Visit note: security contractor, border strips and unmanned pumping stations

They need a battery-electric multirotor surveillance drone for two-person field teams. It patrols with its own day and thermal camera and often carries a customer's sensor as well. They would take 60 a year.

What they asked for:
- Payload 6 kg, with total thrust of twice the loaded weight for gusts.
- 45 minutes in the air without payload.
- 11.75 kg ready to fly without payload, with battery and camera.
- Weather protection IP45. It lives outdoors in dust and driven rain.
- Their sensors bolt to four M4 points, 150 mm across by 100 mm along, and plug into an 8-way A-coded M12 connector with 12 V, 2 A. A sensor up to 170 mm tall must clear the ground.
- The camera must still see the horizon with the aircraft 15° nose down. The aircraft must also notice obstacles ahead, by night too.
- For the road it goes into a case 800 x 800 x 500 mm inside. Propellers may travel separately.
- Landings are rough: 0.5 m/s with drift, to be taken as 170 N sideways at any one foot. The payload and battery must also stand 1 g sideways.
- Batteries are changed in the field with gloves and no tools. Other repairs are done from the truck with hexagon keys.

Works cost should stay under 14,000 euros complete, bought electronics included. They will not pay for tooling up front.

Our side: a general light-engineering works with machining, sheet metal, welding, casting contacts, several kinds of printing, plastics and rubber moulding, and electronics assembly. The usual catalogue suppliers cover motors, composites, batteries, sensors and fasteners.

The designer's answer:

**What the brief loads onto the aircraft**

1. **Flying weight.** The target mass plus payload is 17.75 kg. My sum of the pieces comes to about 13.5 kg empty, so I size for 19.5 kg. That is 191 N, or 48 N per rotor with four rotors, and about 95 N each at twice the weight.

2. **Landing is harder on the arms than flying.** Lift at a fold 298 mm from the motor gives 95 N x 0.298 m = 28 N m. A foot dragged with 170 N, 370 mm below the arm, gives 63 N m, either bending or twisting the arm. With the twist come 170 N x 0.298 m = 51 N m of sideways bending at the fold. The ground's upward push comes on top.

**Rotors, and the energy to turn them**

3. **Four rotors, not six.** Two more arms with pods add about 2.5 kg. Hover power goes with mass to the power 1.5 over the root of disc area: (16/13.5)^1.5 / √1.5 = 1.05. Six rotors save no energy and cost two more motors and controllers. The price is that four rotors can't survive the loss of one. A falling aircraft could kill, so it needs a parachute with its own trigger that also stops the rotors; its place, mass and price have to be worked out.

4. **Direct drive with 21.5 x 7 inch propellers.** Loaded hover takes about 1.3 N m at 4,750 rpm, against 1.4 N m rated. Double thrust takes 2.5 N m at 6,700 rpm, against 2.8 N m peak. A 180 rpm/V winding on 44 V would run to 7,920 rpm unloaded, so no reducer is needed. Two 698 bearings carry the shaft. The lower one takes the 95 N of thrust, and a wave washer under the upper one preloads both with 25 N.

5. **A 44 V, 30 Ah semi-solid pack of 5 kg.** It holds 1,320 Wh. An ordinary polymer pack at about 180 Wh/kg would weigh 7.3 kg. Hover without payload takes about 1.7 kW: 1,320/1,700 h = 47 minutes to empty.

**Getting a 775 mm square of motors into an 800 mm case**

6. **The arms fold sideways.** Spread, the pods measure 775 + 82 = 857 mm across, too much for the case. Arms that come off would mean unplugging power leads in the rain. Each arm instead swings 90° about a vertical pin 250 mm out. All four turn the same way, so none crosses another, and on vertical pins the legs stay upright. Set diagonally, the folded aircraft is 694 mm square.

7. **A union nut locks the fold.** A hinge pin alone would take the landing moment over a short lug. The M39 x 1.5 collar draws the sleeve's flange against the 37 mm fork: from the fork's edge to the collar's lip opposite, 63 N m / 0.036 m = 1.75 kN at least, which passes into the thread. A dog takes the twist. Seven turns release the collar, and it travels 36 mm in all to a stop ring. A sprung bar drops into a notch and holds the arm folded.

8. **30 x 27 mm carbon arm tubes.** Their section modulus is 912 mm³, so the drag alone bends them, between sleeve and pod, at 63,000/912 = 69 MPa. Two 4 mm pins take the leg's twist: 63 N m / (2 x 28.5 mm) = 1.1 kN on a 4 x 1.5 mm patch of wall, or 184 MPa. At the sleeve 41 mm of bond takes the twist, at about 1.1 MPa.

**Standing over a 170 mm sensor**

9. **A leg under each motor, not skids under the belly.** Skids would stand beside the sensor and in the camera's view. Legs give a 775 mm stance and a clear belly, but send the landing load through the arms. The 22 x 19 mm carbon leg sees 170 N x 270 mm / 464 mm³ = 99 MPa at its socket. One screw frees it.

10. **Battery and payload hang together.** Two folded side frames and a braced bulkhead carry them from the lower main plate. The payload hangs from four silicone dampers, whose lower faces are 196.5 mm above the floor. Torn silicone would let 6 kg fall, so a 2 mm wire lanyard hangs from the payload plate's rear right bolt, and its lower ring goes under one of the sensor's screws. Its snatch is to be tested with 6 kg. The pack lies close to the vertical axis, so its weight needs little trim.

11. **The battery plugs itself in.** It slides in from the tail on two rails and onto the two floating 8 mm pins of a fixed plug. Two finger latches with 30° ramps push it home against rubber buffers. The runners lie 10 mm above the pack's middle, so it won't enter upside down. Three captive thumb screws shut the hatch.

**Seeing ahead, staying dry**

12. **A bought two-axis turret under the nose.** Its windows lie 17 mm below the tilt axis and see 20° above level. Its drives give 0.04 N m; the 130 g camera, 10 mm out of balance, would need 0.013 N m. A stereo camera, a white light and a rangefinder look forward.

13. **Foam at the large screwed joints.** Roof, hatch and belly gaskets are 3 mm thick, squeezed to 2 mm by solid stops. Cooling air enters through mesh and baffles and leaves by a hooded fan.

**What 60 a year and no tooling money decide**

14. **Shells: sintered PA12.** Injection moulds for eighteen different shapes would never pay back on 60 aircraft. Our powder printer takes 200 mm across, so nose, tail, sides and roof are each made in two and bonded. Pegs in slots let the halves of nose and tail differ by 1 mm.

15. **Main plates: 2 mm 7075, laser-cut.** Carbon laminate has under 60 % of the density, but costs more to buy and to cut. I take the cheaper plate and the mass that comes with it.

16. **The rest by family.**
- Roots, sleeves, collars and motor housings are turned, then milled where needed.
- Motor mounts and clamp caps are milled.
- Side frames and bulkhead are laser-cut and bent, with bend radii no smaller than the sheet.
- Gaskets are laser-cut foam.
- Feet are moulded in EPDM, in a simple two-part mould whose small cost goes into the price.

17. **Bought:** battery, stators and magnet rings, speed controllers, propellers, carbon tubes, turret, cameras, flight controller, computer, radio, converters, lanyard, bearings and fasteners.

**Leads**

- Two 6 AWG leads run from the battery plug to the power board. They carry 66 A in loaded hover and 212 A at peak, behind a 225 A fuse and a 250 A plug.
- Each arm's two power leads and signal lead run inside the tube, pass beside the fold's lug, and lie in waves whose slack the fold takes up.
- The payload has its own 2 A converter, so a shorted sensor can't pull down the avionics.

**Assembly**

1. Screw roots, spacers and converters to the lower plate. Hang tray, side frames, rails and bulkhead, then add the upper plate.
2. Fit nose and tail. Pass the battery plug down through the plates and lower the power board through the upper plate's window.
3. Fit sides, belly and payload plate, with the lanyard under the plate's rear right bolt.
4. Build each fold, then bond and pin its tube.
5. Set the pod upright, ream the tube through cap and mount, then pin and clamp. Draw the leads through and plug them in. Fit leg bracket, cover, leg and propeller.
6. Fit the flight controller's board, close the roof, slide in the battery, turn its latches down and shut the hatch.

For service, the power board comes out upward and the battery plug follows with the left side off. An arm comes off with its pod: take off leg and pod cover, unplug the leads, unscrew the collar and draw the fold pin.

**Check against the brief**

A safe fall after a lost rotor is missed, as the model below has no parachute yet. That, the misses, tests and sums still open below and the buyer's answers hold up the release.

- 6 kg at twice the weight: to be tested. The estimated torque of 2.5 N m, about 2 % more with the cables' weight, is within the motor's 2.8; the parachute's weight comes on top. But 6,700 rpm takes 6,700/180 = 37 V before losses, so the voltage of a nearly empty pack at peak current has to be worked out. Loaded hover, at 1.3 of the rated 1.4 N m, leaves only 7 % for cables and parachute: the motor's heat must be measured, and a larger motor fitted if it runs too hot.
- 45 minutes: missed in service. 47 minutes drains the pack; I expect 42 to 45, and less with the parachute aboard, with no reserve. It takes the target weight to mend this: 1,700 W x (11.75/13.5)^1.5 = 1,380 W, or 57 minutes to empty. With payload, 1,320 Wh / (66 A x 44 V) gives 27 minutes.
- 11.75 kg: missed, at about 13.5 kg plus some 0.35 kg of cables. Aluminium plates and nylon shells are only part of the cause. At least 2.1 kg must come off, and the parachute's mass besides. Carbon would save only about 0.2 kg of the main plates' 0.47 kg, and lighter shells can't give all the rest, so frame, arms and pods must lose mass too, and it is the lightened parts that must pass the 170 N and 1 g tests; will the buyer pay for that, or take more weight and shorter flights?
- IP45: to be tested.
- Payload points and connector: met, with M4 threads 150 x 100 mm apart and an 8-way A-coded M12 socket on 12 V, 2 A. Sensor height: met, 196.5 mm against 170. The M12 plug enters from below, so the sensor's top must leave room for it.
- Horizon at 15° nose down: met looking ahead, as the camera tilts up 20°; the nose may cut into the top of the picture. Obstacle sensing: to be tested, by night too; the reach of the 1 W light has to be worked out against the stopping distance.
- Case: met without the parachute, 694 x 694 x 454 mm with propellers off. That means sixteen screws; with propellers on, the square is about 1.16 m. The parachute may add 46 mm to the height at most, or must come off for the road.
- 170 N at a foot: to be tested. The drag alone puts the tubes at 69 and 99 MPa; the milled motor mount, at an estimated 155 MPa, is the piece to watch.
- 1 g sideways: to be tested. The bulkhead takes 60 + 50 = 110 N.
- Battery without tools: met; with gloves, to be tested. Repairs with hexagon keys: met for leg, pod cover, propeller, fan, rangefinder, roof cap and lead clip; the last four are held by M3 hexagon-socket screws in inserts, as tapping screws would want a cross-head driver. Missed for antennas, arming button, payload socket and battery latches, whose nuts want a spanner: they need mounts with socket screws, or the buyer's leave to add one. The arm tube is bonded to its sleeve and pinned to the motor mount, so arm and pod change together: missed, as that takes a sliding weight besides the keys. Either the pin gets a fit and a holding screw that keys alone can free, or the buyer must agree to the weight. A plain fold pin, pressed in, couldn't be drawn, so this one has an M4 thread in its upper end. A long M4 screw is turned into it, and the weight, knocked up against the screw's head, draws it; both go in the box.
- Cost: not costed, so the 14,000 euros aren't shown; parts and hours, parachute included, have to be priced before release. Sintered shells, aluminium plates and catalogue electronics serve it.
- Open point: the flight controller socket's pin order must be checked against the module's data sheet before boards are ordered.

design.py (build123d, millimetres) builds the pieces and their assembly, and ends with product, the parts list, where each made piece names the folder of its shop programs. Its other words: bodies: what moves as one, the first standing still; joins: how the copies of a body hold; joints: a tree, each at 0 in the pose drawn; stops: copies that meet at the end of a range; couples: gears, screws, belts and cables; followers: pushed along until they touch; springs: their two ends; cables: drawn only; order: each copy with the way it comes from, and how far; show: about six seconds of the product at work; carries: the load of its use; yearly: how many are made in a year; spec: the ratings, loads, sizes and flows of such a product; drives: what moves each axis; tools: tool points with their payload; balances: it walks, flies, swims or balances. Part 1 of 4:

FILE: design.py
"""Surveillance quadcopter for a 6 kg payload: four folding arms, a leg under each motor, a faceted fuselage."""

import math
from functools import cache

from build123d import *


# ---- Layout. The nose points to -y.
ARMS = (225, 315, 45, 135)  # front right, front left, rear left, rear right
TURNS = (-1, 1, -1, 1)  # each rotor's sense from above, 1 anticlockwise
MOTOR_R = 548
FOLD_R = 250
ARM_Z = 370
DECK_Z = 375  # the face that the motors stand on

# ---- Screws: ISO 273 clearance holes, and the heads of ISO 4762 and ISO 7380
CLEAR = {2.5: 2.9, 3: 3.4, 4: 4.5}
CAP_HEAD = {2.5: (4.5, 2), 3: (5.5, 2.5)}  # diameter, key
BUTTON_HEAD = {2.5: (4.7, 1.4, 1.5), 3: (5.7, 1.65, 2), 4: (7.6, 2.2, 2.5)}  # diameter, height, key
LOCK_NUT = {4: (7, 3.2, 5)}  # ISO 10511: across flats, hexagon, height
INSERT_L = {3: 4, 4: 6}
GLUE = 0.2  # on the diameter of a bonded tube
PRESS = 0.03
TIGHT, SNUG = 0.02, 0.01  # dowel holes and the fold pin's hole are so much under size
BREAK = 0.5  # lead-in chamfers
DOWEL_D = 3
POINT = 0.182  # a 140 degree drill's point, to its diameter

# ---- Arm fold. Origin on the arm's axis at FOLD_R, x outward.
BLOCK_X = (-113, -63)  # the two blocks between the main plates
BLOCK_L, BLOCK_W, BLOCK_H, BLOCK_D = 10, 38, 32, 48
ROOT_SCREW_Y, ROOT_TAP = 14, 11.5
ROOT_BORE, ROOT_BORE_END, WAY_D, ROOT_WAY_Y, SLEEVE_WAY_Y, LINER = 21, -31.5, 13, -3.8, -5.6, 1  # the wires pass beside the lug
WAIST_D, NECK_D = 24, 27
LOCK_D, LOCK_PITCH, LOCK_THREAD = 39, 1.5, (-18, -8)  # M39 x 1.5 on the root
DRAG_RING, DRAG_GROOVE_D, DRAG_GROOVE = (33.5, 1.5), 36.4, (19, 21)  # an O-ring in the collar's lip, squeezed 20 %
FORK_D, FORK_END, FLANGE_END = 37, 12, 17  # the sleeve's flange lies on the fork's end
PIN_Y, PIN_D, PIN_L, PIN_TAP, PIN_FLAT, PIN_RELIEF = 8, 6, 24, 6, 12.5, 10  # the pin's upper end is tapped M4, to draw it by
CHEEK_EASE = 0.3
LUG_R, LUG_H, LUG_Y = 8, 14.4, PIN_Y + 1  # off the pin's centre, which deepens its notch
BUSH_D, BUSH_L, BUSH_FLANGE, BUSH_FLANGE_T, BUSH_LEAD = 8, 8, 12, 1, 1
DOG_H, DOG_X, DOG_Y, DOG_LEAD = LUG_H + 2 * BUSH_FLANGE_T, 5, -12.6, 1  # it enters the fork across from the pin and takes the leg's twist
SLOT_H, SLOT_FLOOR = DOG_H + 0.05, PIN_Y - LUG_Y - LUG_R - 0.1
# A sprung bar through both cheeks drops past its middle into the folded lug's notch, and locks it until finger and thumb draw it back
CATCH_D, CATCH_L, CATCH_EDGE, CATCH_SEAT, CATCH_SLOT, CATCH_IN, CATCH_OUT, CATCH_FLAT_X = 4, 30, 0.4, (6.2, 1.2), 4.1, -8.1, -11.5, -15.5
E_CLIP, E_CLIP_GAP, E_CLIP_MOUTH, CATCH_PLAY = (3.2, 7, 0.6), 0.05, 2.7, 0.1  # DIN 6799: groove, outside, thickness; one outside each cheek
DETENT_D, DETENT_WIRE, DETENT_COILS, DETENT_FREE, DETENT_L, DETENT_BORE = 5.8, 0.8, 9, 19, 14.5, 6  # 10 N in the notch, 22 N drawn back
CATCH_X = -math.sqrt((LUG_R + CATCH_D / 2) ** 2 - (LUG_Y - PIN_Y) ** 2)  # on the spread arm's lug
DETENT_X = CATCH_X - CATCH_D / 2 + CATCH_SEAT[1] - DETENT_L
SLEEVE_D, SLEEVE_END, SLEEVE_FLOOR, SLEEVE_PIN_X = 34, 59, 18, 40
COLLAR_D, COLLAR_END, COLLAR_EDGE, COLLAR_BORE, COLLAR_THREAD_L, COLLAR_PLAY = 43, 23, 1.5, 37.4, 13, 0.1
FLUTES, FLUTE_R, FLUTE_DEPTH, FLUTE_START = 12, 7.5, 0.7, -11
STOP_RING_D, STOP_RING_L, STOP_RING_EDGE = 37, 4, 1
FOLD_ANGLE = 90  # the propellers are first turned along their arms, where they clear the fuselage
COLLAR_TRAVEL = SLEEVE_END - COLLAR_END
TUBE_D, TUBE_BORE = 30, 27

# ---- Pod. Origin on the motor's axis at DECK_Z, x outward.
TUBE_Z, TUBE_END = ARM_Z - DECK_Z, -42
TUBE_L = MOTOR_R + TUBE_END - FOLD_R - SLEEVE_FLOOR
POT_D, POT_H, POT_EDGE, POT_BORE, DECK_T = 82, 24, 3, 78, 5
POT_CORNER = 5.5
SADDLE_END, SADDLE_W, SADDLE_LOW_W, LEDGE_Z, CLAMP_GAP = -102.5, 43, 32, -13, 0.6
SADDLE_EDGE, SADDLE_EDGE_END = 8, -66  # its lower edges are chamfered where the tube shares the load
CLAMP_X, CLAMP_SCREW_X, CLAMP_SCREW_Y = (-102.5, -58), (-88, -67), 18.5
CAP_H, CAP_SIDE, CAP_SEAT, SCALLOP_R = 17, 6, 4, 3.1
CLAMP_PIN_D, CLAMP_PIN_L, CLAMP_PIN_PLAY, CLAMP_PIN_X = 4, 36, 0.02, (-85, -70)  # two pins through cap, tube and saddle clock the pod and bear the leg's twist
POD_WAY_D, POD_WAY_Z, PHASE_WAY_D, PHASE_WAY_X = 13, -13, 11, 29.25
GROMMET_WALL, GROMMET_LIP = 3, 3  # on the diameter of its hole
GROMMET_D = PHASE_WAY_D + GROMMET_LIP
MOTOR_PCD, MOTOR_PILOT, MOTOR_PILOT_H = 36, 24, 1.5
MOTOR_SINK_D, MOTOR_SINK = 8, 2.4
AIR_WAYS, AIR_WAY_W, AIR_WAY_R, AIR_WAY_DEPTH = (90, 270, 180), 14, 31.5, 3  # the motor's cooling air comes in at both sides and over the tube
POD_SCREWS = [(x, y) for x in (-15, 15) for y in (-26, 26)]
POD_BOSS_D, POD_TAP = 8, 9
ESC_SIZE, ESC_EAR, ESC_SCREWS = (44, 36, 15), 3.5, [(26, 12), (-26, -12)]
BULLET_D, BULLET_L, BULLET_PIN, BULLET_IN, BULLET_Y, BULLET_Z = 6, 8, 4, 7.5, 3.3, -10.5  # 4 mm bullets, which pass through the arm
SIGNAL_PLUG, SIGNAL_IN, SIGNAL_Z = (4, 6, 4), 4, -16.2  # width, length, height
COVER_WALL, COVER_END, CONE_D, CONE_Z, KEEL_Z = 1.6, -105, 70, -52, -61
COVER_SCREWS, COVER_BOSS_D, COVER_SINK_D, COVER_SEAT = [(0, -27), (0, 27)], 8.6, 6.2, -49
TIP_ROOM_D, TIP_ROOM_H = 4, 1  # in the cover's rim, under the tips of the clamp's screws
KEEL = [(COVER_END, LEDGE_Z), (COVER_END, -27), (-96, -37), (-44, -40), (-24, KEEL_Z), (POT_D / 2, KEEL_Z), (POT_D / 2, LEDGE_Z)]
LENS_R, LENS_BACK, LENS_H, LENS_BEVEL, LENS_BEVEL_ANGLE, LIGHT_WINDOW = 41, 27, 35, 10, 30, 35
LENS_WALL, LENS_CORNER, LENS_HOLLOW = 2.5, 5.2, 25
LIGHT_SIZE, LIGHT_Z, LIGHT_HOLE, LIGHT_SOCKET, LIGHT_TAP = (34, 22), -39.3, (5, 7.8), (12.4, 7.6), 5.4
BOARD_T = 1.6

# ---- Motor: 24 teeth
MOTOR_D, RIM_H, RIM_WALL, BASE_FLOOR = 76, 8, 1.5, 2
RIM_LINE, RIM_LINE_Z = (0.9, 0.4), (4, 33)  # width and depth of the fine groove round the base and round the bell
BASE_BOSS_D, BASE_BOSS_H, SHOULDER_D, TOWER_D = 44, 7, 29, 24
BEARING_BORE, BEARING_D, BEARING_H, BEARING_Z, SEAT_D, TOWER_BORE, RACE_D = 8, 19, 6, (3, 21), 19.02, 16, 11  # 698
SHAFT_SLIP, SHAFT_SHORT, RACE_SPACER_BORE = 0.005, 0.5, 8.1  # the inner rings slide on, and the retainer clamps them and their spacer against the bell
WAVE_D, WAVE_BORE, WAVE_T, WAVE_H = 18.6, 15.3, 0.25, 1  # 1.9 high when free: 25 N of preload
TOWER_H = BEARING_Z[1] + BEARING_H
STATOR_D, STATOR_H, STATOR_Z, TEETH, POLES = 67, 15, 11.5, 24, 28
TOOTH_W, YOKE_R, STATOR_HUB_R, STATOR_SPOKE_W, STATOR_CORNER = 3.2, (19, 21), 13.5, 3, 1  # the yoke stands on a spoked hub
WINDING_R, NEEDLE_W = (20, 31), 0.8
RING_Z, RING_BORE, AIR_GAP = (8.5, 30), 72, 0.4
BELL_TOP, BELL_SPIGOT, BELL_WEB, BELL_HUB_D, BELL_HUB_Z = 37, 2, 3.5, 28, 29
SPOKES, SPOKE_W, WINDOW_R, WINDOW_CORNER = 6, 5, (17, 34), 3.2
PROP_Z, PROP_PCD, PROP_BOSS_D, PROP_BOSS_H = 38, 20, 10, 8
RETAINER_H, RETAINER_BORE, RETAINER_EDGE, SHAFT_TAP = 2.5, 4.2, 0.2, 9
PROP_HUB_D, PROP_HUB_H, PROP_WASHER_D, PROP_WASHER_T = 39, 11, 32, 2
BLADE = [(10, 30, 0, 9, 43.5), (24, 31, 9, 8.5, 43.7), (44, 43, 22, 6, 44.5), (66, 54, 26, 4.5, 46), (88, 56, 24, 4, 47.5), (118, 52, 18, 3.5, 48),
         (152, 45, 13, 3, 48), (192, 36, 9, 2.5, 47.5), (230, 27, 7, 2, 46.5), (258, 18, 6, 1.6, 46), (273, 8, 6, 1, 45.5)]  # radius, chord, pitch angle, thickness, height

# ---- Leg
BRACKET_SIZE, BRACKET_WINDOW, BRACKET_FLOOR, BRACKET_CORNER, BRACKET_EDGE = (38, 29, 15), (27, 8), 3, 2.2, 1.5
BRACKET_FLANGE, COLUMN_D, COLUMN_BORE, BRACKET_SCREW = 7, 26, 23, (14.5, 10)  # inside the cover
LEG_PLATE, LEG_PLATE_T, LEG_PLATE_WINDOW = (38, 61), 4, 20
LEG_PLATE_Z = -POT_H - LEG_PLATE_T
SOCKET_D, SOCKET_L, SOCKET_HEAD, SOCKET_Z, LEG_PLAY = 28, 31, 2, -74, 0.05
LEG_SCREW_Z, LEG_SCREW_FLAT = -90, 13.6  # one screw frees the leg
LEG_D, LEG_BORE = 22, 19
FOOT_PAD, FOOT_PAD_H, FOOT_H, FOOT_D, FOOT_TOP_D, FOOT_SOLE, FOOT_BLEND = 48, 11, 55, 36, 27, 8, 2
SOLE_GROOVE = [(25, 0), (27, 6), (39, 6), (41, 0)]  # diameter, depth
LEG_L = DECK_Z + SOCKET_Z - SOCKET_HEAD - FOOT_SOLE

# ---- Centre frame
PLATE_T, PLATE_HALF_W, PLATE_HALF_L, LOBE_R, LOBE_W, PLATE_CORNER = 2, 106, 134, 193, 40, 5
LOWER_Z, UPPER_Z = ARM_Z - BLOCK_H / 2 - PLATE_T, ARM_Z + BLOCK_H / 2
PLATE_TOP = UPPER_Z + PLATE_T
SIDE_SPACER, END_SPACER, SPACER_D, SPACER_TAP, SPACER_EDGE = (97, 35), (45, 121), 8, 11, 0.3
END_WINDOW_W, END_WINDOW_TO, END_WINDOW_FROM, SIDE_WINDOW, SIDE_WINDOW_X, CENTRE_WINDOW = 64, 124, (54, 66), (28, 54), 78, 66
INNER_WINDOW, INNER_WINDOW_X = (16, 64), 48
SERVICE_WINDOW = (104, 124)  # across the flats and the corners: the power board lifts out through it
LOBE_WINDOW, LOBE_WINDOW_R = (30, 20), (162, 100)
TRAY_SIZE, TRAY_T, TRAY_POST, TRAY_DROP = (132, 228), 2, (60, 108), 40
TRAY_Z = LOWER_Z - TRAY_DROP
FRAME_T, FRAME_X, FRAME_FLANGE, FRAME_BEND, FRAME_ACCESS = 1.5, 107.5, 19.5, 1.5, 7
FRAME_OUTLINE = [(66, 0), (66, 8), (104, 30), (104, 68), (50, 128), (50, 140)]  # half length, height
FRAME_WINDOWS = [((124, 34), 30), ((90, 52), 92)]  # size, height
BULKHEAD_T, BULKHEAD_HALF_W, BULKHEAD_EAR, BULKHEAD_SILL, BULKHEAD_FLANGES, BULKHEAD_TAB = 1.2, 104, 70, 88, (10, 50, 14.5), 20  # flanges: foot, its tabs, ears
BRACE_FIELD, BRACE_W = [(92, 9), (70, 80)], 8  # half width, height
BATTERY_SIZE, BATTERY_Z, BATTERY_REAR, RUNNER_FRONT = (186, 186, 82), 264, 105, -78
BATTERY_FRONT = BATTERY_REAR - BATTERY_SIZE[1]
RAIL_Z = BATTERY_Z + 10  # off the pack's middle, so that it won't go in upside down
RAIL_W, RAIL_H, RAIL_FRONT, RAIL_REAR, GROOVE_H, GROOVE_DEPTH, RAIL_SCREWS, RAIL_END_SCREW = 12.5, 14, -98, 211.5, 8, 7, (-75, 0, 75), -6.5
RAIL_FLARE, RAIL_FLARE_L, RAIL_MOUTH_H, RAIL_CUFF, RAIL_POCKETS = 3.5, 16, 20, 6, ((-68, -7), (7, 68), (82, 185))
LATCH_AT, LATCH_SIZE, LATCH_T, LATCH_WALL, LATCH_HOLE = (-3.5, 14.5), (36, 12), 3, 6, 4.2
RAMP_W, RAMP_ANGLE, RAMP_START = 4, 30, 7  # the latch's ramps drive the pack 2.3 at most
BUFFER_SIZE, BUFFER_SQUEEZE = (6, 10, 6), 1.3  # rubber at the grooves' ends holds the pack on the latches: squeezed 0.55 to 2.05, as rail and pack come
GROOVE_END = RUNNER_FRONT + BUFFER_SQUEEZE - BUFFER_SIZE[1]
LATCH_RING, LATCH_RING_GAP = (4, 1.5), 1.2  # an O-ring under the pivot's head, whose drag keeps the latch where it is put
LATCH_Y = BATTERY_REAR
# The battery's plug is bolted to the left rail, before the pack, which slides onto its two pins
MAIN_PLUG, MAIN_PLUG_GAP, MAIN_PLUG_SCREW, MAIN_PLUG_TAP, MAIN_POST_H = (26, 14.5, 36), 2, 12, 7.5, 34
MAIN_PIN_D, MAIN_PIN_IN, MAIN_PIN_X, MAIN_PIN_Z = 8, 14, 78, 9
MAIN_PLUG_Y = BATTERY_FRONT - MAIN_PLUG_GAP - MAIN_PLUG[1] / 2
POLES_X, LEAD_D, LEAD_RUNS = 10, 8.5, [(74, 333), (85, 323)]  # 6 AWG: x and z at which plus and minus run aft
LEAD_CLIP_Y, LEAD_CLIP_L, LEAD_CLIP_WALL, LEAD_CLIP_MOUTH, LEAD_CLIP_SCREWS, LEAD_SQUEEZE = -52, 8, 1.6, 6.5, (319, 327), 0.5
STANDOFF_H = 8
POWER_BOARD, POWER_HOLES, POWER_PADS_R, POWER_INLET_Y = (100, 108), (23, 43), 44, 8
XT60_PITCH, XT60_HOLE, INLET_HOLE = 7.2, 2.7, 6
POWER_Z = LOWER_Z + PLATE_T + STANDOFF_H
OUTLETS = {name: (7.2 * (k - 2), -45) for k, name in enumerate(("radio", "computer", "turret", "nose light", "fan"))}
POWER_SOCKETS = {"5 V A": (-43, -9), "5 V B": (-43, 9), "12 V feed": (43, 9), "payload feed": (43, -9), "12 V back": (0, -29), "sense": (28, 0), **OUTLETS}
CONVERTER_SIZE, CONVERTER_PITCH, CONVERTERS = (24, 40, 12), 28, [(-72, -22), (-72, 22), (72, 22), (72, -22)]
CARRIER_SIZE, CARRIER_HOLES, CARRIER_Z = (126, 76), (58, 33), PLATE_TOP + STANDOFF_H
CARRIER_SOCKETS = {"rotor 1": (-42, -20), "rotor 2": (42, -20), "rotor 3": (42, 20), "rotor 4": (-42, 20), "5 V A": (-42, -7), "5 V B": (-42, 7), "sense": (42, -7), "button": (42, 7),
                   "range": (-27, -31), "turret": (-13, -31), "computer": (1, -31), "payload": (14, -31), "satellite": (27, -31), "radio": (-20, 31), "set-up": (-6, 31), "CAN": (40, 31)}
CUBE, CUBE_H, CUBE_FOOT, CUBE_SCREW = 38, 22, 4, 15
COMPUTER_SIZE, COMPUTER_Y, COMPUTER_SCREW = (100, 80, 14), -64, (43, 29)
RADIO_SIZE, RADIO_Y, RADIO_SCREW = (90, 60, 18), 60, (38, 23)
TRAY_WINDOWS = [((64, 56), COMPUTER_Y), ((100, 34), 3), ((56, 40), RADIO_Y)]

WALL, SPLIT, SEAM, BELLY_Z, BELLY_T, BELLY_HALF_W, BELLY_LAP = 1.6, 139, 0.3, 214, 1.5, 129, 9
SECTION = dict(r0=(0, 437), r1=(78, 435), r2=(124, 430), r3=(136, 423), r4=(158, 388), r5=(158, 347), r6=(152, 310), r7=(131, BELLY_Z), r8=(0, BELLY_Z))
RIB_WINDOW = [(113, 219.1), (121, 227), (143, 312), (143, 339), (139, 343), (139, 349), (170, 349), (170, 391), (139, 391), (139, 398), (123, 418)]
SIDE_RIB, SIDE_RIBS = [(123, 219), (143, 312), (149, 348), (149, 386), (130, 417), (110, 423.5)], (-112, 0, 112)
SIDE_SCREWS, SIDE_SCREW_Y, SIDE_SEAT = [(141.5, 408), (152.5, 328), (133, 235)], 129, 2  # x and z of their seats
NOSE_Y, CHIN_BACK, CHIN_TOP, TAIL_Y = -245, -146, 291, -215
CHIN = [(118, BELLY_Z - 10), (118, 252), (82, CHIN_TOP)]
# The printer takes 200 across: nose, tail, sides and roof are each sintered in two and bonded, along creases
JAW = [(85, CHIN_TOP), (98, 305), SECTION["r6"]]
TAIL_SEAM, ROOF_SEAM, TONGUE_L, TONGUE_ROOT = [(124, 324), JAW[-1]], 45, 12, 4
FLANGE_END_EDGE, PEG_D, PEG_H = [(142, -154), (142, -130)], 3, 4  # inner edges of the flanges along those seams, and the pegs that locate them
PEG_HOLE, PEG_SLOT = 3.4, 5  # the slots let the halves differ by 1 in width
CHIN_FLANGE, CHIN_PEGS = [(0, -138), (45, -145), (88, -167), (124, -167), *FLANGE_END_EDGE], [(42, -148, CHIN_TOP), (147, -148, 309.5)]
TAIL_FLANGE, TAIL_PEGS = [(0, -205), (118, -205), *FLANGE_END_EDGE], [(60, -208.5, 324), (147, -148, 312.5)]
TAPE_W, TAPE_LEAD, LAP_END, NECK_GASKET, NECK_GASKET_T = 5, 0.8, 138, (40, 44), 6  # foam in the side seams, round the belly and round the arms
NOSE_TIP, BROW_TOP, BROW_END = (46, NOSE_Y, 362), (76, -210, 420), (156, -160, 388)
NOTCH_R, NOTCH_W, NOTCH_H = 198, 44, 40
ROOF_HALF_W, ROOF_LEDGE, ROOF_RIM_Z, GASKET_T, GASKET_GAP, ROOF_SEAT, LEDGE_T = 124, 14, 427.5, 3, 2, 2.5, 2
LEDGE_TOP = ROOF_RIM_Z - GASKET_GAP
ROOF_RIBS = (-45, 0, 85)
ROOF_SIDE_SCREWS, ROOF_END_SCREW = [(117, y) for y in (-112, -56, 0, 56, 112)], (30, 132)
TAB_T, BELLY_BOSS_D, BELLY_BOSS_H = 3, 8, 5.5
BELLY_SIDE_SCREWS = [(BELLY_HALF_W - BELLY_LAP, y) for _, y in ROOF_SIDE_SCREWS]
BELLY_END_SCREWS = [(x, -129) for x in (-96, -32, 32, 96)]
CAP_Y, ROOF_CAP_D, ROOF_CAP_Z, CAP_SCREW_R, CAP_SEAL_D, CAP_SEAL_CORD = -96, 77, (439, 454), 29.5, 68, 1.5
RECEIVER_D, RECEIVER_H, RECEIVER_SCREW = 50, 11, 16
EYE_SIZE, EYE_Z, EYE_FLOOR, EYES, BEZEL_T, WINDOW_D = (116, 40), 385, -213, [(-40, 22), (0, 19), (40, 22)], 3, 24
BAR_SIZE, BAR_Z = (45, 4, 7), 409
CAMERA_SIZE, CAMERA_SCREW, CAMERA_POST, CAMERA_PLATE, CAMERA_PLATE_T = (97, 23, 30), 37.5, 54, (120, 22), 2
RANGE_Z, RANGE_MOUTH, RANGE_THROAT, RANGE_FLOOR, RANGE_SCREW, RANGE_DEPTH = 311, (58, 24), (29, 20), -237, 25, 11.5
RANGE_WINDOW, RANGE_BODY, RANGE_GASKET_T, RANGE_GASKET_GAP = (26, 14), (40, 21), 1.5, 1
TURRET_Y, TURRET_Z, TURRET_D, TURRET_TOP, TURRET_SCREW, TURRET_LUG, TURRET_DIP = -188, 283, 70, 337, (9, 330), 32, 35
TURRET_RISE, TURRET_EYE_DROP = 20, 17  # its windows lie under the tilt axis, so that it sees past the nose so far above level
VENT_R = 4.7
VENTS = [(99 - 15 * column, 384 - 16 * row) for row, count in enumerate((1, 3, 4)) for column in range(count)] + [(79, 332), (68, 322), (92, 322), (81, 313), (69, 304)]
MESH = [(49, 358), (63, 375), (95, 391), (105, 391), (105, 324), (86, 297), (63, 297), (49, 343)]
VENT_PAD, MESH_T, BAFFLE_H, BAFFLE_T, GUTTER_Z = 3, 0.5, 8, 1.2, 345
HATCH_OPENING, HATCH_Z, HATCH_SIZE, HATCH_RISE, HATCH_T = (214, 88), 265.5, (232, 110), 5.5, 2
MOUTH_PLAY = 3  # round the pack and its runners: less than the rails' flare
HATCH_SCREWS, HOOKS, HOOK_W, HOOK_GRIP = [(x, 53) for x in (-104, 0, 104)], (-84, 0, 84), 24, 3
TOWER_OUTSIDE, TOWER_INSIDE, CAPTIVE_L, CAPTIVE_THREAD, CAPTIVE_WASHER = (9.6, 8), (7, 5.5), 16, 6, (6.4, 2.95, 0.5)  # diameter and height of the towers that the hatch's screws draw back into
TAIL_PAD, FAN_Z, FAN_PITCH, FAN_SEAT, FAN_WAY, ANTENNA_AT, BUTTON_AT = 3, 349, 32, 8, 37, (56, 345), (-84, 345)
HOOD_W, HOOD = 42, [(0, -19), (13, -19), (13, 10), (0, 23)]  # depth and height from the fan's middle: it opens downward
PAYLOAD_PLATE, PAYLOAD_T, PAYLOAD_BOLT = (210, 128), 2.5, (97, 55)
PAYLOAD_BAR, PAYLOAD_PAD, PAYLOAD_RING = 10, (60, 36), (74, 88)  # its bars, the inner corner of a damper's pad and the ring under the cone
DAMPER_AT, DAMPER_D, DAMPER_H = (75, 50), 25, 15
SHIM_D = 12
LANYARD_RING, LANYARD_D, LANYARD_NECK, LANYARD_L = (9, 1), 2, 12, 54  # its rings' diameter and thickness, its wire, and how far it reaches aft and down
PAYLOAD_Z = BELLY_Z - PAYLOAD_T
PLUG_CONE_D, PLUG_CONE_TIP, PLUG_CONE_H, PLUG_CONE_SCREW, PLUG_CONE_EAR, PLUG_WAY = 84, 28, 12, 50, 3.5, 17
PAYLOAD_SOCKET_L, CLIP_SIZE, CLIP_Y = 11, (14, 10, 5), -48

ADD, CUT, KEEP = Mode.ADD, Mode.SUBTRACT, Mode.INTERSECT


# ---- Features
def four(x, y):
    """A place and its three mirror images."""
    return [(-x, -y), (x, -y), (x, y), (-x, y)]


def pair(x, other=0):
    return [(-x, other), (x, other)]


def around(radius, count, start=0):
    return [(radius * math.cos(a), radius * math.sin(a)) for a in (math.radians(start + 360 * k / count) for k in range(count))]


def octagon(flats, corners):
    half, cut = flats / 2, corners / math.sqrt(2) - flats / 2
    return both_sides([(cut, -half), (half, -cut), (half, cut), (cut, half)])


def turned_by(angle, x, y):
    c, s = math.cos(math.radians(angle)), math.sin(math.radians(angle))
    return x * c - y * s, x * s + y * c


def both_sides(half):
    return [*half, *((-x, y) for x, y in reversed(half) if x)]


def span(size, middle=0):
    return middle - size / 2, middle + size / 2


def facing(y):
    """The plane across the fuselage at y: its x is x, its y is z, and it looks forward."""
    return Plane.XZ.offset(-y)


def block(xs, ys, zs, mode=ADD):
    with Locations(tuple(sum(ends) / 2 for ends in (xs, ys, zs))):
        Box(*(abs(b - a) for a, b in (xs, ys, zs)), mode=mode)


def rods(d, places, start, end, mode=ADD, axis="Z"):
    """Cylinders along an axis; places are on the other two axes, in the order x, y, z."""
    middle, k = (start + end) / 2, "XYZ".index(axis)
    with Locations(*[(*p[:k], middle, *p[k:]) for p in places]):
        Cylinder(d / 2, abs(end - start), rotation=((0, 90, 0), (90, 0, 0), (0, 0, 0))[k], mode=mode)


def bores(d, places, start, end, axis="Z"):
    rods(d, places, start, end, CUT, axis)


def outline(points, plane=Plane.XY, corner=0, inset=0):
    twice_area = sum(a[0] * b[1] - b[0] * a[1] for a, b in zip(points, [*points[1:], points[0]]))
    with BuildSketch(plane) as sketch:
        Polygon(*(points if twice_area > 0 else points[::-1]), align=None)
        if inset:
            offset(amount=-inset, kind=Kind.INTERSECTION)
        if corner:
            fillet(sketch.vertices(), corner)
    return sketch.sketch


def rounded(size, corner, plane=Plane.XY, at=((0, 0),)):
    with BuildSketch(plane) as sketch:
        with Locations(*at):
            SlotOverall(*size) if 2 * corner >= size[1] else RectangleRounded(*size, corner)
    return sketch.sketch


def plan_of(xs, ys, z):
    return outline([(xs[0], ys[0]), (xs[1], ys[0]), (xs[1], ys[1]), (xs[0], ys[1])], Plane.XY.offset(z))


def spun(profile, axis="Z", mode=ADD):
    """A revolve from (diameter, length) corners."""
    points = [(d / 2, z) if axis == "Z" else (z, d / 2) for d, z in profile]
    revolve(outline(points, Plane.XZ), Axis.Z if axis == "Z" else Axis.X, mode=mode)


def groove(d, outside, zs):
    spun([(d, zs[0]), (outside + 1, zs[0]), (outside + 1, zs[1]), (d, zs[1])], mode=CUT)


def bevel(plane, xs, y, width, angle):
    """A chamfer on the edge at y of a face that looks against the plane's normal. It runs out in a cone at each end."""
    reach = width + BREAK
    slot = rounded((abs(xs[1] - xs[0]) + 2 * reach, 2 * reach), reach, plane, [(sum(xs) / 2, y + math.copysign(BREAK, y))])
    extrude(slot, (reach - BREAK / 2) / math.tan(math.radians(angle)), taper=angle, mode=CUT)


ORIGIN = [(0, 0)]


# ---- Fuselage skin
def on_facet(a, b, c):
    """Gives the point of the facet through a, b and c that lies at x and z."""
    n = (Vector(b) - Vector(a)).cross(Vector(c) - Vector(a))
    return lambda x, z: (x, a[1] - (n.X * (x - a[0]) + n.Z * (z - a[2])) / n.Y, z)


forehead = on_facet(NOSE_TIP, BROW_TOP, (0, *NOSE_TIP[1:]))
brow = on_facet(NOSE_TIP, BROW_TOP, BROW_END)
CHEEK_TOP = brow(109, 403)
cheek = on_facet(NOSE_TIP, CHEEK_TOP, (*NOSE_TIP[:2], 0))
JAW_TOP, JAW_LOW, JAW_SIDE = cheek(*JAW[0]), (121, cheek(*JAW[0])[1], 253), (JAW[2][0], -158, JAW[2][1])
RING = {name: (x, -SPLIT, z) for name, (x, z) in SECTION.items()}
SHOULDER = dict(e=BROW_END, q=(157, -160, 347), h=JAW_SIDE, **RING)
SHOULDER_FACETS = ["a3 r3 r2", "a3 e r4 r3", "e q r5 r4", "q h r6 r5", "h r7 r6"]
NOSE_CORNERS = dict(n0=forehead(0, NOSE_TIP[2]), n=NOSE_TIP, a0=forehead(0, 432), a2=forehead(45, 430), a1=BROW_TOP, a3=brow(135, 421), c=CHEEK_TOP, d=brow(122, 387),
                    f=(129, -168, 347), g=cheek(109, 326), i=on_facet(JAW_TOP, JAW_LOW, JAW_SIDE)(*JAW[1]), j=JAW_TOP, j0=(0, *JAW_TOP[1:]), k=JAW_LOW,
                    l=(*JAW_LOW[:2], BELLY_Z), l0=(0, JAW_LOW[1], BELLY_Z), o=cheek(47, 305), p=cheek(58, CHIN_TOP), p2=(43, NOSE_Y, CHIN_TOP), o0=(0, NOSE_Y, CHIN_TOP),
                    t=(43, -238, 341), t0=(0, -238, 341), **SHOULDER)
NOSE_FACETS = ["n0 n a1 a2 a0", "a0 a2 r1 r0", "a2 a1 r1", "a1 r2 r1", "a1 a3 r2", "c a3 a1 n", "d e a3 c", "n o p j g c", "c g f d", "d f q e", "f g h", "f h q", "g i h", "g j i",
               "i j k h", "h k r7", "k l r7", "o0 j0 j p p2", "j0 l0 l k j", "l0 r8 r7 l", "n0 t0 t n", "n t o", "t p2 o", "o p2 p", "t0 o0 p2 t", *SHOULDER_FACETS]
TAIL_CORNERS = dict(s0=(0, -188, 430), s=(72, -188, 425), a3=(135, -165, 421), d=(120, -188, 388), v0=(0, TAIL_Y, 378), v=(92, TAIL_Y, 378), w=(TAIL_SEAM[0][0], TAIL_Y, TAIL_SEAM[0][1]),
                    x=(123, TAIL_Y, BELLY_Z), x0=(0, TAIL_Y, BELLY_Z), **SHOULDER)
TAIL_FACETS = ["v0 v s s0", "s0 s r1 r0", "s r2 r1", "s a3 r2", "s v d", "s d a3", "d e a3", "v w d", "d w q", "d q e", "w h q", "w x h", "h x r7", "x0 r8 r7 x", "v0 x0 x w v", *SHOULDER_FACETS]
CHEEK_WAY = (Vector(cheek(109, 0)) - Vector(cheek(46, 0))).normalized()
CHEEK_PLANE = Plane(cheek(46, 0), x_dir=CHEEK_WAY, z_dir=CHEEK_WAY.cross(Vector(0, 0, 1)))  # looks outward; its y is z


def on_cheek(points):
    return [((x - NOSE_TIP[0]) / CHEEK_WAY.X, z) for x, z in points]


def faceted(corners, facets, wall=0):
    """The solid that the facets of one half and their mirror images enclose; with a wall, the room inside it."""
    halves = [[corners[name] for name in facet.split()] for facet in facets]
    polygons = halves + [[(-x, y, z) for x, y, z in reversed(polygon)] for polygon in halves]
    triangles = [(p[0], b, c) for p in polygons for b, c in zip(p[1:], p[2:])]
    normals = [(Vector(b) - Vector(a)).cross(Vector(c) - Vector(a)).normalized() for a, b, c in triangles]
    moved = {}
    for corner in {c for triangle in triangles for c in triangle}:
        shift, near = Vector(), [n for n, triangle in zip(normals, triangles) if corner in triangle]
        for n in near * (40 if wall else 0):
            shift -= Vector(n.X * bool(corner[0]), n.Y * (corner[1] != -SPLIT), n.Z) * (0.3 * max(0, wall + shift.dot(n)))
        moved[corner] = Vector(corner) + shift
    rim = [(x, -SPLIT, z) for x, z in both_sides(list(SECTION.values()))]
    return Solid(Shell([Face(Wire.make_polygon([moved[c] for c in polygon])) for polygon in [*triangles, rim]])).fix().clean()


def chin_hollow(grow):
    """The curved hollow behind the turret."""
    half, depth = CHIN[0][0], CHIN_BACK - JAW_TOP[1]
    radius = (half**2 + depth**2) / (2 * depth)
    with BuildPart() as hollow:
        extrude(outline(both_sides(CHIN), facing(-SPLIT), inset=-grow), depth + 40)
        rods(2 * (radius + grow), [(0, CHIN_BACK - radius)], 0, DECK_Z, KEEP)
    return hollow.part


def arm_notches(angles, grow, mode=CUT):
    for angle in angles:
        with Locations(Rot(0, 0, angle) * Pos(NOTCH_R - grow, 0, ARM_Z)):
            Box(60, NOTCH_W + 2 * grow, NOTCH_H + 2 * grow, align=(Align.MIN, Align.CENTER, Align.CENTER), mode=mode)
            if not grow:
                Cylinder(NECK_D / 2 + SEAM, 20, rotation=(0, 90, 0), mode=mode)


def rib(y):
    """A frame round the section, from y forward."""
    with BuildPart() as frame:
        block(span(400), (y - WALL, y), (BELLY_Z, ROOF_CAP_Z[1]))
        extrude(outline(both_sides(RIB_WINDOW), facing(y)), WALL, mode=CUT)
    return frame.part


FRAME_Z = BELLY_Z + BELLY_T
FLANGE_Z = FRAME_Z + GASKET_GAP  # the underside of what the belly's gasket lies on
LEDGE_X, FLANGE_X = ROOF_HALF_W - ROOF_LEDGE, BELLY_HALF_W - BELLY_LAP
ROOF_SCREWS = [*ROOF_SIDE_SCREWS, *((-x, -y) for x, y in ROOF_SIDE_SCREWS), *four(*ROOF_END_SCREW)]
BELLY_SCREWS = [(side * x, side * y) for places in (BELLY_SIDE_SCREWS, BELLY_END_SCREWS) for side in (1, -1) for x, y in places]


def inside_side(gap):
    """The room that keeps a gap to the left side: to its skin, to the roof's ledge, to the belly's flange and to the arm's recess."""
    with BuildPart() as room:
        extrude(mid_section(WALL + gap), 2 * SPLIT + WALL)
        block(span(400), span(400), (FLANGE_Z + LEDGE_T + gap, LEDGE_TOP - LEDGE_T - gap), KEEP)
        block((0, LEDGE_X - gap), span(400), (ARM_Z, ROOF_RIM_Z))
        block((0, FLANGE_X - gap), span(400), (BELLY_Z, ARM_Z))
        block(span(400), span(400), span(NOTCH_H + 2 * (WALL + gap), ARM_Z), CUT)
    return room.part


def lap(near, far, ys):
    """A band between two gaps from the left side, from the belly's gasket to the roof's. The arm's recess parts it in two."""
    with BuildPart() as band:
        add(inside_side(near))
        add(inside_side(far), mode=CUT)
        block((ROOF_HALF_W / 2, 200), ys, (FLANGE_Z, LEDGE_TOP), KEEP)
        block((0, LAP_END), ys, span(NOTCH_H + 16, ARM_Z), CUT)
    return band.part


def make_seam_tape(upper):
    """It lies on a lip, and the side squeezes it by a third. One end meets the arm's gasket; the other turns round the side's edge, against the roof's or the belly's."""
    with BuildPart() as tape:
        add(lap(GASKET_GAP - GASKET_T, GASKET_GAP, span(TAPE_W)))
        split(bisect_by=Plane.XY.offset(ARM_Z), keep=Keep.TOP if upper else Keep.BOTTOM)
    return tape.part


def make_neck_gasket():
    """One half. It lies on the arm root's block, and the shells' recess squeezes it by a quarter."""
    with BuildPart() as gasket:
        extrude(plan_of(span(NECK_GASKET[0]), (0, NECK_GASKET[1] / 2), 0), NECK_GASKET_T)
        bores(NECK_D - 0.5, ORIGIN, 0, NECK_GASKET_T)
    return gasket.part


def belly_bosses(places):
    """Stops that set the squeeze of the belly's gasket, with holes for inserts."""
    rods(BELLY_BOSS_D, places, FRAME_Z, FRAME_Z + BELLY_BOSS_H)
    bores(4, places, FRAME_Z, FRAME_Z + BELLY_BOSS_H)


def end_fittings():
    """What nose and tail share: the ledge for the roof's gasket, hangers to the spacers, lips and tabs for the sides and the belly."""
    tab_end, lip = 5.5 - END_SPACER[1], (-SPLIT - WALL, TAPE_W - SPLIT)
    lips, tape_room = lap(GASKET_GAP, GASKET_GAP + WALL, lip), lap(-WALL / 2, GASKET_GAP, (-SPLIT, lip[1]))
    add([lips, lips.mirror(Plane.YZ)])
    block(span(2 * (FLANGE_X - GASKET_GAP)), lip, (FLANGE_Z, FLANGE_Z + WALL))
    block(span(2 * (LEDGE_X - GASKET_GAP)), (-SPLIT - WALL, ROOF_LEDGE - SPLIT), (LEDGE_TOP - TAB_T, LEDGE_TOP))
    for x, y in BELLY_END_SCREWS:
        block(span(BELLY_BOSS_D, x), (lip[0], y), (FLANGE_Z, FRAME_Z + BELLY_BOSS_H))
    belly_bosses(BELLY_END_SCREWS)
    for side in (-1, 1):
        x = side * END_SPACER[0]
        block(span(18, x), (-SPLIT - TAB_T, -SPLIT), (PLATE_TOP, LEDGE_TOP))
        block(span(18, x), (-SPLIT, tab_end), (PLATE_TOP, PLATE_TOP + TAB_T))
        for edge in (-9, 9 - WALL):
            extrude(outline([(-SPLIT, PLATE_TOP), (tab_end, PLATE_TOP), (tab_end, PLATE_TOP + TAB_T), (-SPLIT, LEDGE_TOP - 6)], Plane.YZ.offset(x + edge)), WALL)
        for x, z in SIDE_SCREWS:
            face, back = side * (x - SIDE_SEAT), side * (x - SIDE_SEAT - 6)
            block((back, face), (-SPLIT - WALL, 5 - SIDE_SCREW_Y), span(10, z))
            bores(4, [(-SIDE_SCREW_Y, z)], back, face, "X")
    add([tape_room, tape_room.mirror(Plane.YZ)], mode=CUT)
    rods(8, four(*ROOF_END_SCREW)[:2], LEDGE_TOP - 7.5, LEDGE_TOP)
    bores(4, four(*ROOF_END_SCREW)[:2], LEDGE_TOP - 6, LEDGE_TOP)
    bores(CLEAR[4], four(*END_SPACER)[:2], PLATE_TOP, PLATE_TOP + TAB_T)


def below(seam, mode, lift=0):
    """All that lies under a seam, seen from the front."""
    beyond, line = SECTION["r4"][0] + 10, [(x, z + lift) for x, z in seam]
    extrude(outline(both_sides([*line, (beyond, line[-1][1]), (beyond, 0)]), facing(0)), 2 * SPLIT, mode=mode)


def seam_flange(seam, edge):
    """One wall thick on either side of the seam."""
    with BuildPart() as flange:
        below(seam, ADD, WALL)
        below(seam, CUT, -WALL)
        extrude(outline(both_sides(edge)), DECK_Z, mode=CUT)
    return flange.part


def pegs(places):
    """They stand on the lower half."""
    for x, y, z in places:
        rods(PEG_D, pair(x, y), z - WALL / 2, z + PEG_H)


def peg_holes(places):
    """In the upper half. One inner peg has a round hole, which sets the halves sideways; the other three lie in slots across the fuselage."""
    (x, y, z), *slotted = [(side * x, y, z) for x, y, z in places for side in (-1, 1)]
    bores(PEG_HOLE, [(x, y)], z - WALL, z + PEG_H)
    for x, y, z in slotted:
        extrude(rounded((PEG_SLOT, PEG_HOLE), PEG_HOLE, Plane.XY.offset(z - WALL), [(x, y)]), WALL + PEG_H, mode=CUT)


CAMERA_BACK = EYE_FLOOR + WALL + CAMERA_SIZE[1]
RANGE_EAR = RANGE_FLOOR + WALL + RANGE_DEPTH - 2.5
TURRET_BACK = TURRET_Y + TURRET_LUG


@cache
def nose_shell():
    posts, ears = [(x, EYE_Z) for x in (-CAMERA_POST, CAMERA_POST)], [(x, RANGE_Z) for x in (-RANGE_SCREW, RANGE_SCREW)]
    with BuildPart() as vent_pad:
        extrude(outline(on_cheek(MESH), CHEEK_PLANE), -VENT_PAD)
    with BuildPart() as vent_room:
        extrude(outline(on_cheek(MESH), CHEEK_PLANE.offset(-VENT_PAD)), -MESH_T)
        extrude(outline(on_cheek(MESH), CHEEK_PLANE.offset(-VENT_PAD - MESH_T)), (BAFFLE_H + SEAM) / CHEEK_WAY.X, dir=(0, 1, 0))
    with BuildPart() as room:
        add(faceted(NOSE_CORNERS, NOSE_FACETS, WALL))
        add([chin_hollow(WALL), rib(-SPLIT), vent_pad.part, vent_pad.part.mirror(Plane.YZ)], mode=CUT)
        add(seam_flange(JAW, CHIN_FLANGE), mode=CUT)
        arm_notches(ARMS[:2], WALL)
        extrude(rounded([s + 3 * WALL for s in EYE_SIZE], EYE_SIZE[1], facing(EYE_FLOOR + WALL), [(0, EYE_Z)]), 40, mode=CUT)
        block(span(BAR_SIZE[0] + 8), (NOSE_Y, EYE_FLOOR + WALL), (EYE_Z, BAR_Z + 7), CUT)
        rods(9, posts, EYE_FLOOR, CAMERA_BACK, CUT, "Y")
        block(span(RANGE_MOUTH[0] + 4), (NOSE_Y, RANGE_FLOOR + WALL), span(RANGE_MOUTH[1] + 4, RANGE_Z), CUT)
        rods(8, ears, RANGE_FLOOR, RANGE_EAR, CUT, "Y")
        block(span(40), (TURRET_BACK + 5, TURRET_BACK + 10), (CHIN_TOP, TURRET_TOP), CUT)
        block(span(32), (TURRET_BACK, TURRET_BACK + 10), (TURRET_SCREW[1] - 7, TURRET_TOP), CUT)
    with BuildPart() as nose:
        add(faceted(NOSE_CORNERS, NOSE_FACETS))
        add([room.part, chin_hollow(0), vent_room.part, vent_room.part.mirror(Plane.YZ)], mode=CUT)
        arm_notches(ARMS[:2], 0)
        end_fittings()
        # Stereo camera and light bar
        extrude(rounded(EYE_SIZE, EYE_SIZE[1], facing(EYE_FLOOR), [(0, EYE_Z)]), 40, mode=CUT)
        extrude(rounded((BAR_SIZE[0] + 4, 2 * BAR_SIZE[2]), 2, facing(EYE_FLOOR), [(0, BAR_Z - 2.5)]), 20, mode=CUT)
        bores(17, [(x, EYE_Z) for x, _ in EYES], EYE_FLOOR, EYE_FLOOR + WALL, "Y")
        bores(4, [(0, BAR_Z)], EYE_FLOOR, EYE_FLOOR + WALL, "Y")
        bores(4, posts, CAMERA_BACK - 7, CAMERA_BACK, "Y")
        # Rangefinder's recess
        loft([rounded(RANGE_THROAT, 0.5, facing(RANGE_FLOOR), [(0, RANGE_Z)]), rounded(RANGE_MOUTH, 0.5, facing(NOSE_Y), [(0, RANGE_Z)])], mode=CUT)
        block(span(RANGE_WINDOW[0]), (RANGE_FLOOR, RANGE_FLOOR + WALL), span(RANGE_WINDOW[1], RANGE_Z), CUT)
        bores(4, ears, RANGE_EAR - 7, RANGE_EAR, "Y")
        # Vents
        with BuildPart(mode=Mode.PRIVATE) as vents:
            with BuildSketch(facing(NOSE_Y)):
                with Locations(*VENTS):
                    RegularPolygon(VENT_R, 6, rotation=30)
            extrude(amount=-70)
            split(bisect_by=CHEEK_PLANE.offset(-VENT_PAD - MESH_T / 2))
        add([vents.part, vents.part.mirror(Plane.YZ)], mode=CUT)
    return nose.part


def make_nose():
    with BuildPart() as nose:
        add(nose_shell())
        below(JAW, CUT)
        peg_holes(CHIN_PEGS)
        # Turret's ring and seat
        rods(TURRET_D + 7, [(0, TURRET_Y)], CHIN_TOP - 4, CHIN_TOP)
        bores(TURRET_D + 1, [(0, TURRET_Y)], CHIN_TOP - 4, CHIN_TOP + 10)
        bores(CLEAR[3], pair(*TURRET_SCREW), TURRET_BACK, TURRET_BACK + 10, "Y")
    return nose.part


def make_chin():
    with BuildPart() as chin:
        add(nose_shell())
        below(JAW, KEEP)
        pegs(CHIN_PEGS)
    return chin.part

@cache
def tail_shell():
    """Drawn facing -y like the nose"""
    screws = [(x, HATCH_Z + z) for x, z in HATCH_SCREWS]
    lintel, sill, hook_y = HATCH_Z + HATCH_OPENING[1] / 2, HATCH_Z + HATCH_RISE - HATCH_SIZE[1] / 2, TAIL_Y - GASKET_GAP - HATCH_T
    fan_screws = [(x, FAN_Z + z) for x, z in four(FAN_PITCH / 2, FAN_PITCH / 2)]
    back, cuff, mouth = FRAME_X - FRAME_T, TAIL_Y + TAIL_PAD + RAIL_CUFF, BATTERY_SIZE[0] + 2 * MOUTH_PLAY
    hood = [(TAIL_Y - y, FAN_Z + z) for y, z in HOOD]
    with BuildPart() as cowl:
        extrude(outline(hood, Plane.YZ), HOOD_W / 2, both=True)
        offset(amount=-WALL, openings=[cowl.faces().sort_by(Axis.Z)[0], cowl.faces().sort_by(Axis.Y)[-1]], kind=Kind.INTERSECTION)
    with BuildPart() as room:
        add(faceted(TAIL_CORNERS, TAIL_FACETS, WALL))
        add([rib(-SPLIT), seam_flange(TAIL_SEAM, TAIL_FLANGE)], mode=CUT)
        arm_notches(ARMS[:2], WALL)
        block(span(300), (TAIL_Y, TAIL_Y + TAIL_PAD), (BELLY_Z, FAN_Z + 24), CUT)
        rods(11, screws, TAIL_Y, TAIL_Y + 10, CUT, "Y")
        block(span(HATCH_OPENING[0]), (TAIL_Y, TAIL_Y + 14), (lintel + 0.5, lintel + 2.5), CUT)  # a rib that backs the gasket
        block(span(42), (TAIL_Y, TAIL_Y + FAN_SEAT), span(42, FAN_Z), CUT)
        rods(FAN_WAY, [(0, FAN_Z)], TAIL_Y + WALL, TAIL_Y + FAN_SEAT, axis="Y")
        for side in (-1, 1):  # cuffs that hold the rails' ends
            block((side * (back - RAIL_W + RAIL_FLARE + 1), side * (back + 3)), (TAIL_Y, cuff), span(RAIL_MOUTH_H + 6, RAIL_Z), CUT)
        block(span(2 * (back + SEAM)), (TAIL_Y + TAIL_PAD, cuff), span(RAIL_MOUTH_H + 2 * SEAM, RAIL_Z))
        loft([rounded((2 * (back + grow), RAIL_MOUTH_H + 2 * grow), 0.1, facing(y), [(0, RAIL_Z)]) for y, grow in ((cuff - 2, SEAM), (cuff, 1.5))])
    with BuildPart() as tail:
        add(faceted(TAIL_CORNERS, TAIL_FACETS))
        add(room.part, mode=CUT)
        arm_notches(ARMS[:2], 0)
        end_fittings()
        extrude(rounded((mouth, HATCH_OPENING[1]), 4, facing(TAIL_Y), [(0, HATCH_Z)]), -TAIL_PAD, mode=CUT)
        extrude(rounded((mouth + 2 * GROOVE_DEPTH, GROOVE_H + 2 * MOUTH_PLAY), 1, facing(TAIL_Y), [(0, RAIL_Z)]), -TAIL_PAD, mode=CUT)
        bores(5, screws, TAIL_Y, TAIL_Y + 8.5, "Y")
        hook = [(TAIL_Y, BELLY_Z), (TAIL_Y, sill - SEAM), (hook_y, sill - SEAM), (hook_y, sill + HOOK_GRIP - 1), (hook_y - 1, sill + HOOK_GRIP), (hook_y - 2, sill + HOOK_GRIP), (hook_y - 2, BELLY_Z)]
        for x in HOOKS:  # they hold the hatch's lower edge on its gasket
            extrude(outline(hook, Plane.YZ.offset(x)), HOOK_W / 2, both=True)
        bores(4, fan_screws, TAIL_Y + 1.5, TAIL_Y + FAN_SEAT, "Y")
        bores(6.6, [(side * ANTENNA_AT[0], ANTENNA_AT[1]) for side in (-1, 1)], TAIL_Y, TAIL_Y + TAIL_PAD, "Y")
        bores(12.2, [BUTTON_AT], TAIL_Y, TAIL_Y + TAIL_PAD, "Y")
        for k in range(-2, 3):  # louvres, which shed rain outward
            z, half = FAN_Z + 6.5 * k, math.sqrt(18**2 - (6.5 * abs(k) + 2.5) ** 2)
            extrude(outline([(TAIL_Y, z - 2.5), (TAIL_Y + WALL, z - 1), (TAIL_Y + WALL, z + 2.5), (TAIL_Y, z + 1)], Plane.YZ), half, both=True, mode=CUT)
        add(cowl.part)
    return tail.part


def make_tail():
    with BuildPart() as tail:
        add(tail_shell())
        below(TAIL_SEAM, CUT)
        peg_holes(TAIL_PEGS)
    return tail.part


def make_hatch_frame():
    with BuildPart() as frame:
        add(tail_shell())
        below(TAIL_SEAM, KEEP)
        pegs(TAIL_PEGS)
    return frame.part


def mid_section(wall=0):
    return outline(both_sides(list(SECTION.values())), facing(SPLIT), inset=wall)


def tongue(near, xs, ys, zs):
    """A band under the skin of the middle, from that depth inward."""
    with BuildPart() as band:
        extrude(mid_section(near), 2 * SPLIT)
        extrude(mid_section(2 * WALL + GLUE), 2 * SPLIT, mode=CUT)
        block(xs, ys, zs, KEEP)
    return band.part


CONE_SCREWS = pair(PLUG_CONE_SCREW)
SIDE_X = SECTION["r4"][0]
SIDE_SEATS = [(x, y, z) for x, z in SIDE_SCREWS for y in (-SIDE_SCREW_Y, SIDE_SCREW_Y)]


@cache
def side_panel():
    """The left one; turned round, the right one. It has steps for roof and belly, and a seam at each end."""
    length, rebate, seats = 2 * (SPLIT - SEAM), BELLY_HALF_W + SEAM, [((y, z), x) for x, y, z in SIDE_SEATS]
    (x0, z0), (x1, z1), upstand = SECTION["r2"], SECTION["r3"], ROOF_HALF_W + WALL
    section = [(LEDGE_X, LEDGE_TOP), (x0, LEDGE_TOP), (x0, z0), (upstand, z0 - 1), (upstand, LEDGE_TOP), (x0 + (x1 - x0) * (z0 - LEDGE_TOP) / (z0 - z1), LEDGE_TOP),
               *(SECTION[f"r{k}"] for k in range(3, 8)), (rebate, BELLY_Z), (rebate, FLANGE_Z), (FLANGE_X, FLANGE_Z), (FLANGE_X, ARM_Z), (LEDGE_X, ARM_Z + 10)]
    with BuildPart() as ribs:
        for y in SIDE_RIBS:
            block((LEDGE_X, SIDE_X), span(WALL, y), (BELLY_Z, LEDGE_TOP))
        extrude(outline([(0, BELLY_Z), *SIDE_RIB, (0, LEDGE_TOP)], facing(SPLIT)), 2 * SPLIT, mode=CUT)
    with BuildPart() as room:
        extrude(mid_section(WALL), 2 * SPLIT)
        add(ribs.part, mode=CUT)
        arm_notches(ARMS[1:3], WALL)
        block((0, SIDE_X), span(2 * SPLIT), (LEDGE_TOP - LEDGE_T, ROOF_CAP_Z[1]), CUT)
        block((0, SIDE_X), span(2 * SPLIT), (BELLY_Z, FLANGE_Z + LEDGE_T), CUT)
        rods(8, ROOF_SIDE_SCREWS, LEDGE_TOP - 3.6, LEDGE_TOP, CUT)
        for place, x in seats:
            rods(9.4, [place], x - SIDE_SEAT, SIDE_X, CUT, "X")
    with BuildPart() as shell:
        extrude(outline(section, facing(length / 2)), length)
        add(room.part, mode=CUT)
        arm_notches(ARMS[1:3], 0)
        for place, x in seats:
            bores(6.6, [place], x, SIDE_X, "X")
            bores(CLEAR[3], [place], LEDGE_X, x, "X")
        bores(4, ROOF_SIDE_SCREWS, LEDGE_TOP - 6, LEDGE_TOP)
        belly_bosses(BELLY_SIDE_SCREWS)
        for x, z, way in ((LEDGE_X, LEDGE_TOP - LEDGE_T, 1), (FLANGE_X, FLANGE_Z + LEDGE_T, -1)):  # lead-ins where the side slides over the tapes
            for y in (SPLIT, TAPE_W + 1 - SPLIT):
                extrude(outline([(x, z), (x + TAPE_LEAD, z), (x, z + way * TAPE_LEAD)], facing(y)), TAPE_W + 1, mode=CUT)
    return shell.part


def make_side_shell():
    with BuildPart() as shell:
        add(side_panel())
        split(bisect_by=Plane.XY.offset(JAW[-1][1]), keep=Keep.TOP)
    return shell.part


def make_side_skirt():
    """Its tongue is bonded inside the shell, whose ribs locate it."""
    seam, xs, ys = JAW[-1][1], (LEDGE_X, SIDE_X), span(2 * (SPLIT - TAPE_W - 2))
    with BuildPart() as skirt:
        add(side_panel())
        split(bisect_by=Plane.XY.offset(seam), keep=Keep.BOTTOM)
        add([tongue(WALL / 2, xs, ys, (seam - TONGUE_ROOT, seam)), tongue(WALL + GLUE, xs, ys, (seam, seam + TONGUE_L))])
        for y in SIDE_RIBS:
            block(xs, span(WALL + SEAM, y), (seam, seam + TONGUE_L), CUT)
    return skirt.part


BELLY_SIZE = (2 * BELLY_HALF_W, 2 * (SPLIT - SEAM))


def make_belly():
    with BuildPart() as belly:
        extrude(rounded(BELLY_SIZE, 1), BELLY_T)
        for d, places in ((SHIM_D + GLUE, four(*PAYLOAD_BOLT)), (9, four(*DAMPER_AT)), (CLEAR[3], BELLY_SCREWS + CONE_SCREWS), (PLUG_WAY, ORIGIN)):
            bores(d, places, 0, BELLY_T)
    return belly.part


def make_belly_gasket():
    """Runs round outside the screws, and is squeezed by a third."""
    with BuildPart() as gasket:
        extrude(rounded(BELLY_SIZE, 1), GASKET_T)
        extrude(rounded((2 * FLANGE_X + BELLY_BOSS_D + 2 * SEAM, 2 * (SPLIT - TAPE_W)), 1), GASKET_T, mode=CUT)
    return gasket.part


def make_rangefinder_gasket():
    with BuildPart() as gasket:
        extrude(rounded(RANGE_BODY, 1), RANGE_GASKET_T)
        extrude(rounded(RANGE_WINDOW, 0.5), RANGE_GASKET_T, mode=CUT)
    return gasket.part


def make_payload_shim():
    """Takes the payload bolt's squeeze off the belly."""
    with BuildPart() as shim:
        rods(SHIM_D, ORIGIN, 0, BELLY_T)
        bores(CLEAR[4], ORIGIN, 0, BELLY_T)
    return shim.part


ROOF_SIZE = (2 * (ROOF_HALF_W - SEAM), 2 * (SPLIT - SEAM))
ROOF_OPENING = (2 * (ROOF_HALF_W - ROOF_LEDGE), 2 * (SPLIT - ROOF_LEDGE))
CAP_SCREWS = around(CAP_SCREW_R, 3, 90)
RECEIVER_SCREWS = [(-RECEIVER_SCREW, 0), (RECEIVER_SCREW, 0)]
PLINTH_Z = ROOF_CAP_Z[0] - 3


def under_cap(places):
    return [(x, y + CAP_Y) for x, y in places]


@cache
def roof_shell():
    with BuildPart() as room:
        extrude(mid_section(WALL), 2 * SPLIT)
        block(span(ROOF_OPENING[0]), span(ROOF_OPENING[1]), (ROOF_RIM_Z, ROOF_CAP_Z[1]), KEEP)
        for y in ROOF_RIBS:
            block(span(ROOF_OPENING[0]), span(WALL, y), (ROOF_RIM_Z + 2, ROOF_CAP_Z[1]), CUT)
    with BuildPart() as cover:
        extrude(mid_section(), 2 * SPLIT)
        block(span(ROOF_SIZE[0]), span(ROOF_SIZE[1]), (ROOF_RIM_Z, ROOF_CAP_Z[1]), KEEP)
        rods(ROOF_CAP_D, [(0, CAP_Y)], PLINTH_Z - 0.5, ROOF_CAP_Z[0])
        add(room.part, mode=CUT)
        bores(2 * CAP_SCREW_R + 7, [(0, CAP_Y)], ROOF_RIM_Z + 6, PLINTH_Z)
        bores(7, under_cap(CAP_SCREWS), ROOF_RIM_Z, PLINTH_Z)
        with Locations((0, CAP_Y, ROOF_CAP_Z[0] - 0.55)):  # groove for the O-ring
            Cylinder(CAP_SEAL_D / 2 + 1.8, 1.1, mode=CUT)
            Cylinder(CAP_SEAL_D / 2 - 0.2, 1.1)
        bores(CLEAR[3], under_cap(CAP_SCREWS + RECEIVER_SCREWS), PLINTH_Z, ROOF_CAP_Z[0])
        bores(9, [(0, CAP_Y)], PLINTH_Z, ROOF_CAP_Z[0])
        rods(6.5, ROOF_SCREWS, LEDGE_TOP, ROOF_RIM_Z)  # stops that set the gasket's squeeze
        bores(CLEAR[3], ROOF_SCREWS, LEDGE_TOP, ROOF_CAP_Z[0])
        bores(6.5, ROOF_SCREWS, ROOF_RIM_Z + ROOF_SEAT, ROOF_CAP_Z[0])
    return cover.part


def make_upper_cover():
    with BuildPart() as cover:
        add(roof_shell())
        split(bisect_by=facing(ROOF_SEAM), keep=Keep.TOP)
    return cover.part


def make_rear_cover():
    """Its tongue is bonded under the upper cover, whose rims locate it."""
    xs, zs = span(ROOF_OPENING[0] - 2 * GLUE), (ROOF_RIM_Z, ROOF_CAP_Z[1])
    with BuildPart() as cover:
        add(roof_shell())
        split(bisect_by=facing(ROOF_SEAM), keep=Keep.BOTTOM)
        add([tongue(WALL / 2, span(ROOF_OPENING[0]), (ROOF_SEAM, ROOF_SEAM + TONGUE_ROOT), zs), tongue(WALL + GLUE, xs, (ROOF_SEAM - TONGUE_L, ROOF_SEAM), zs)])
    return cover.part
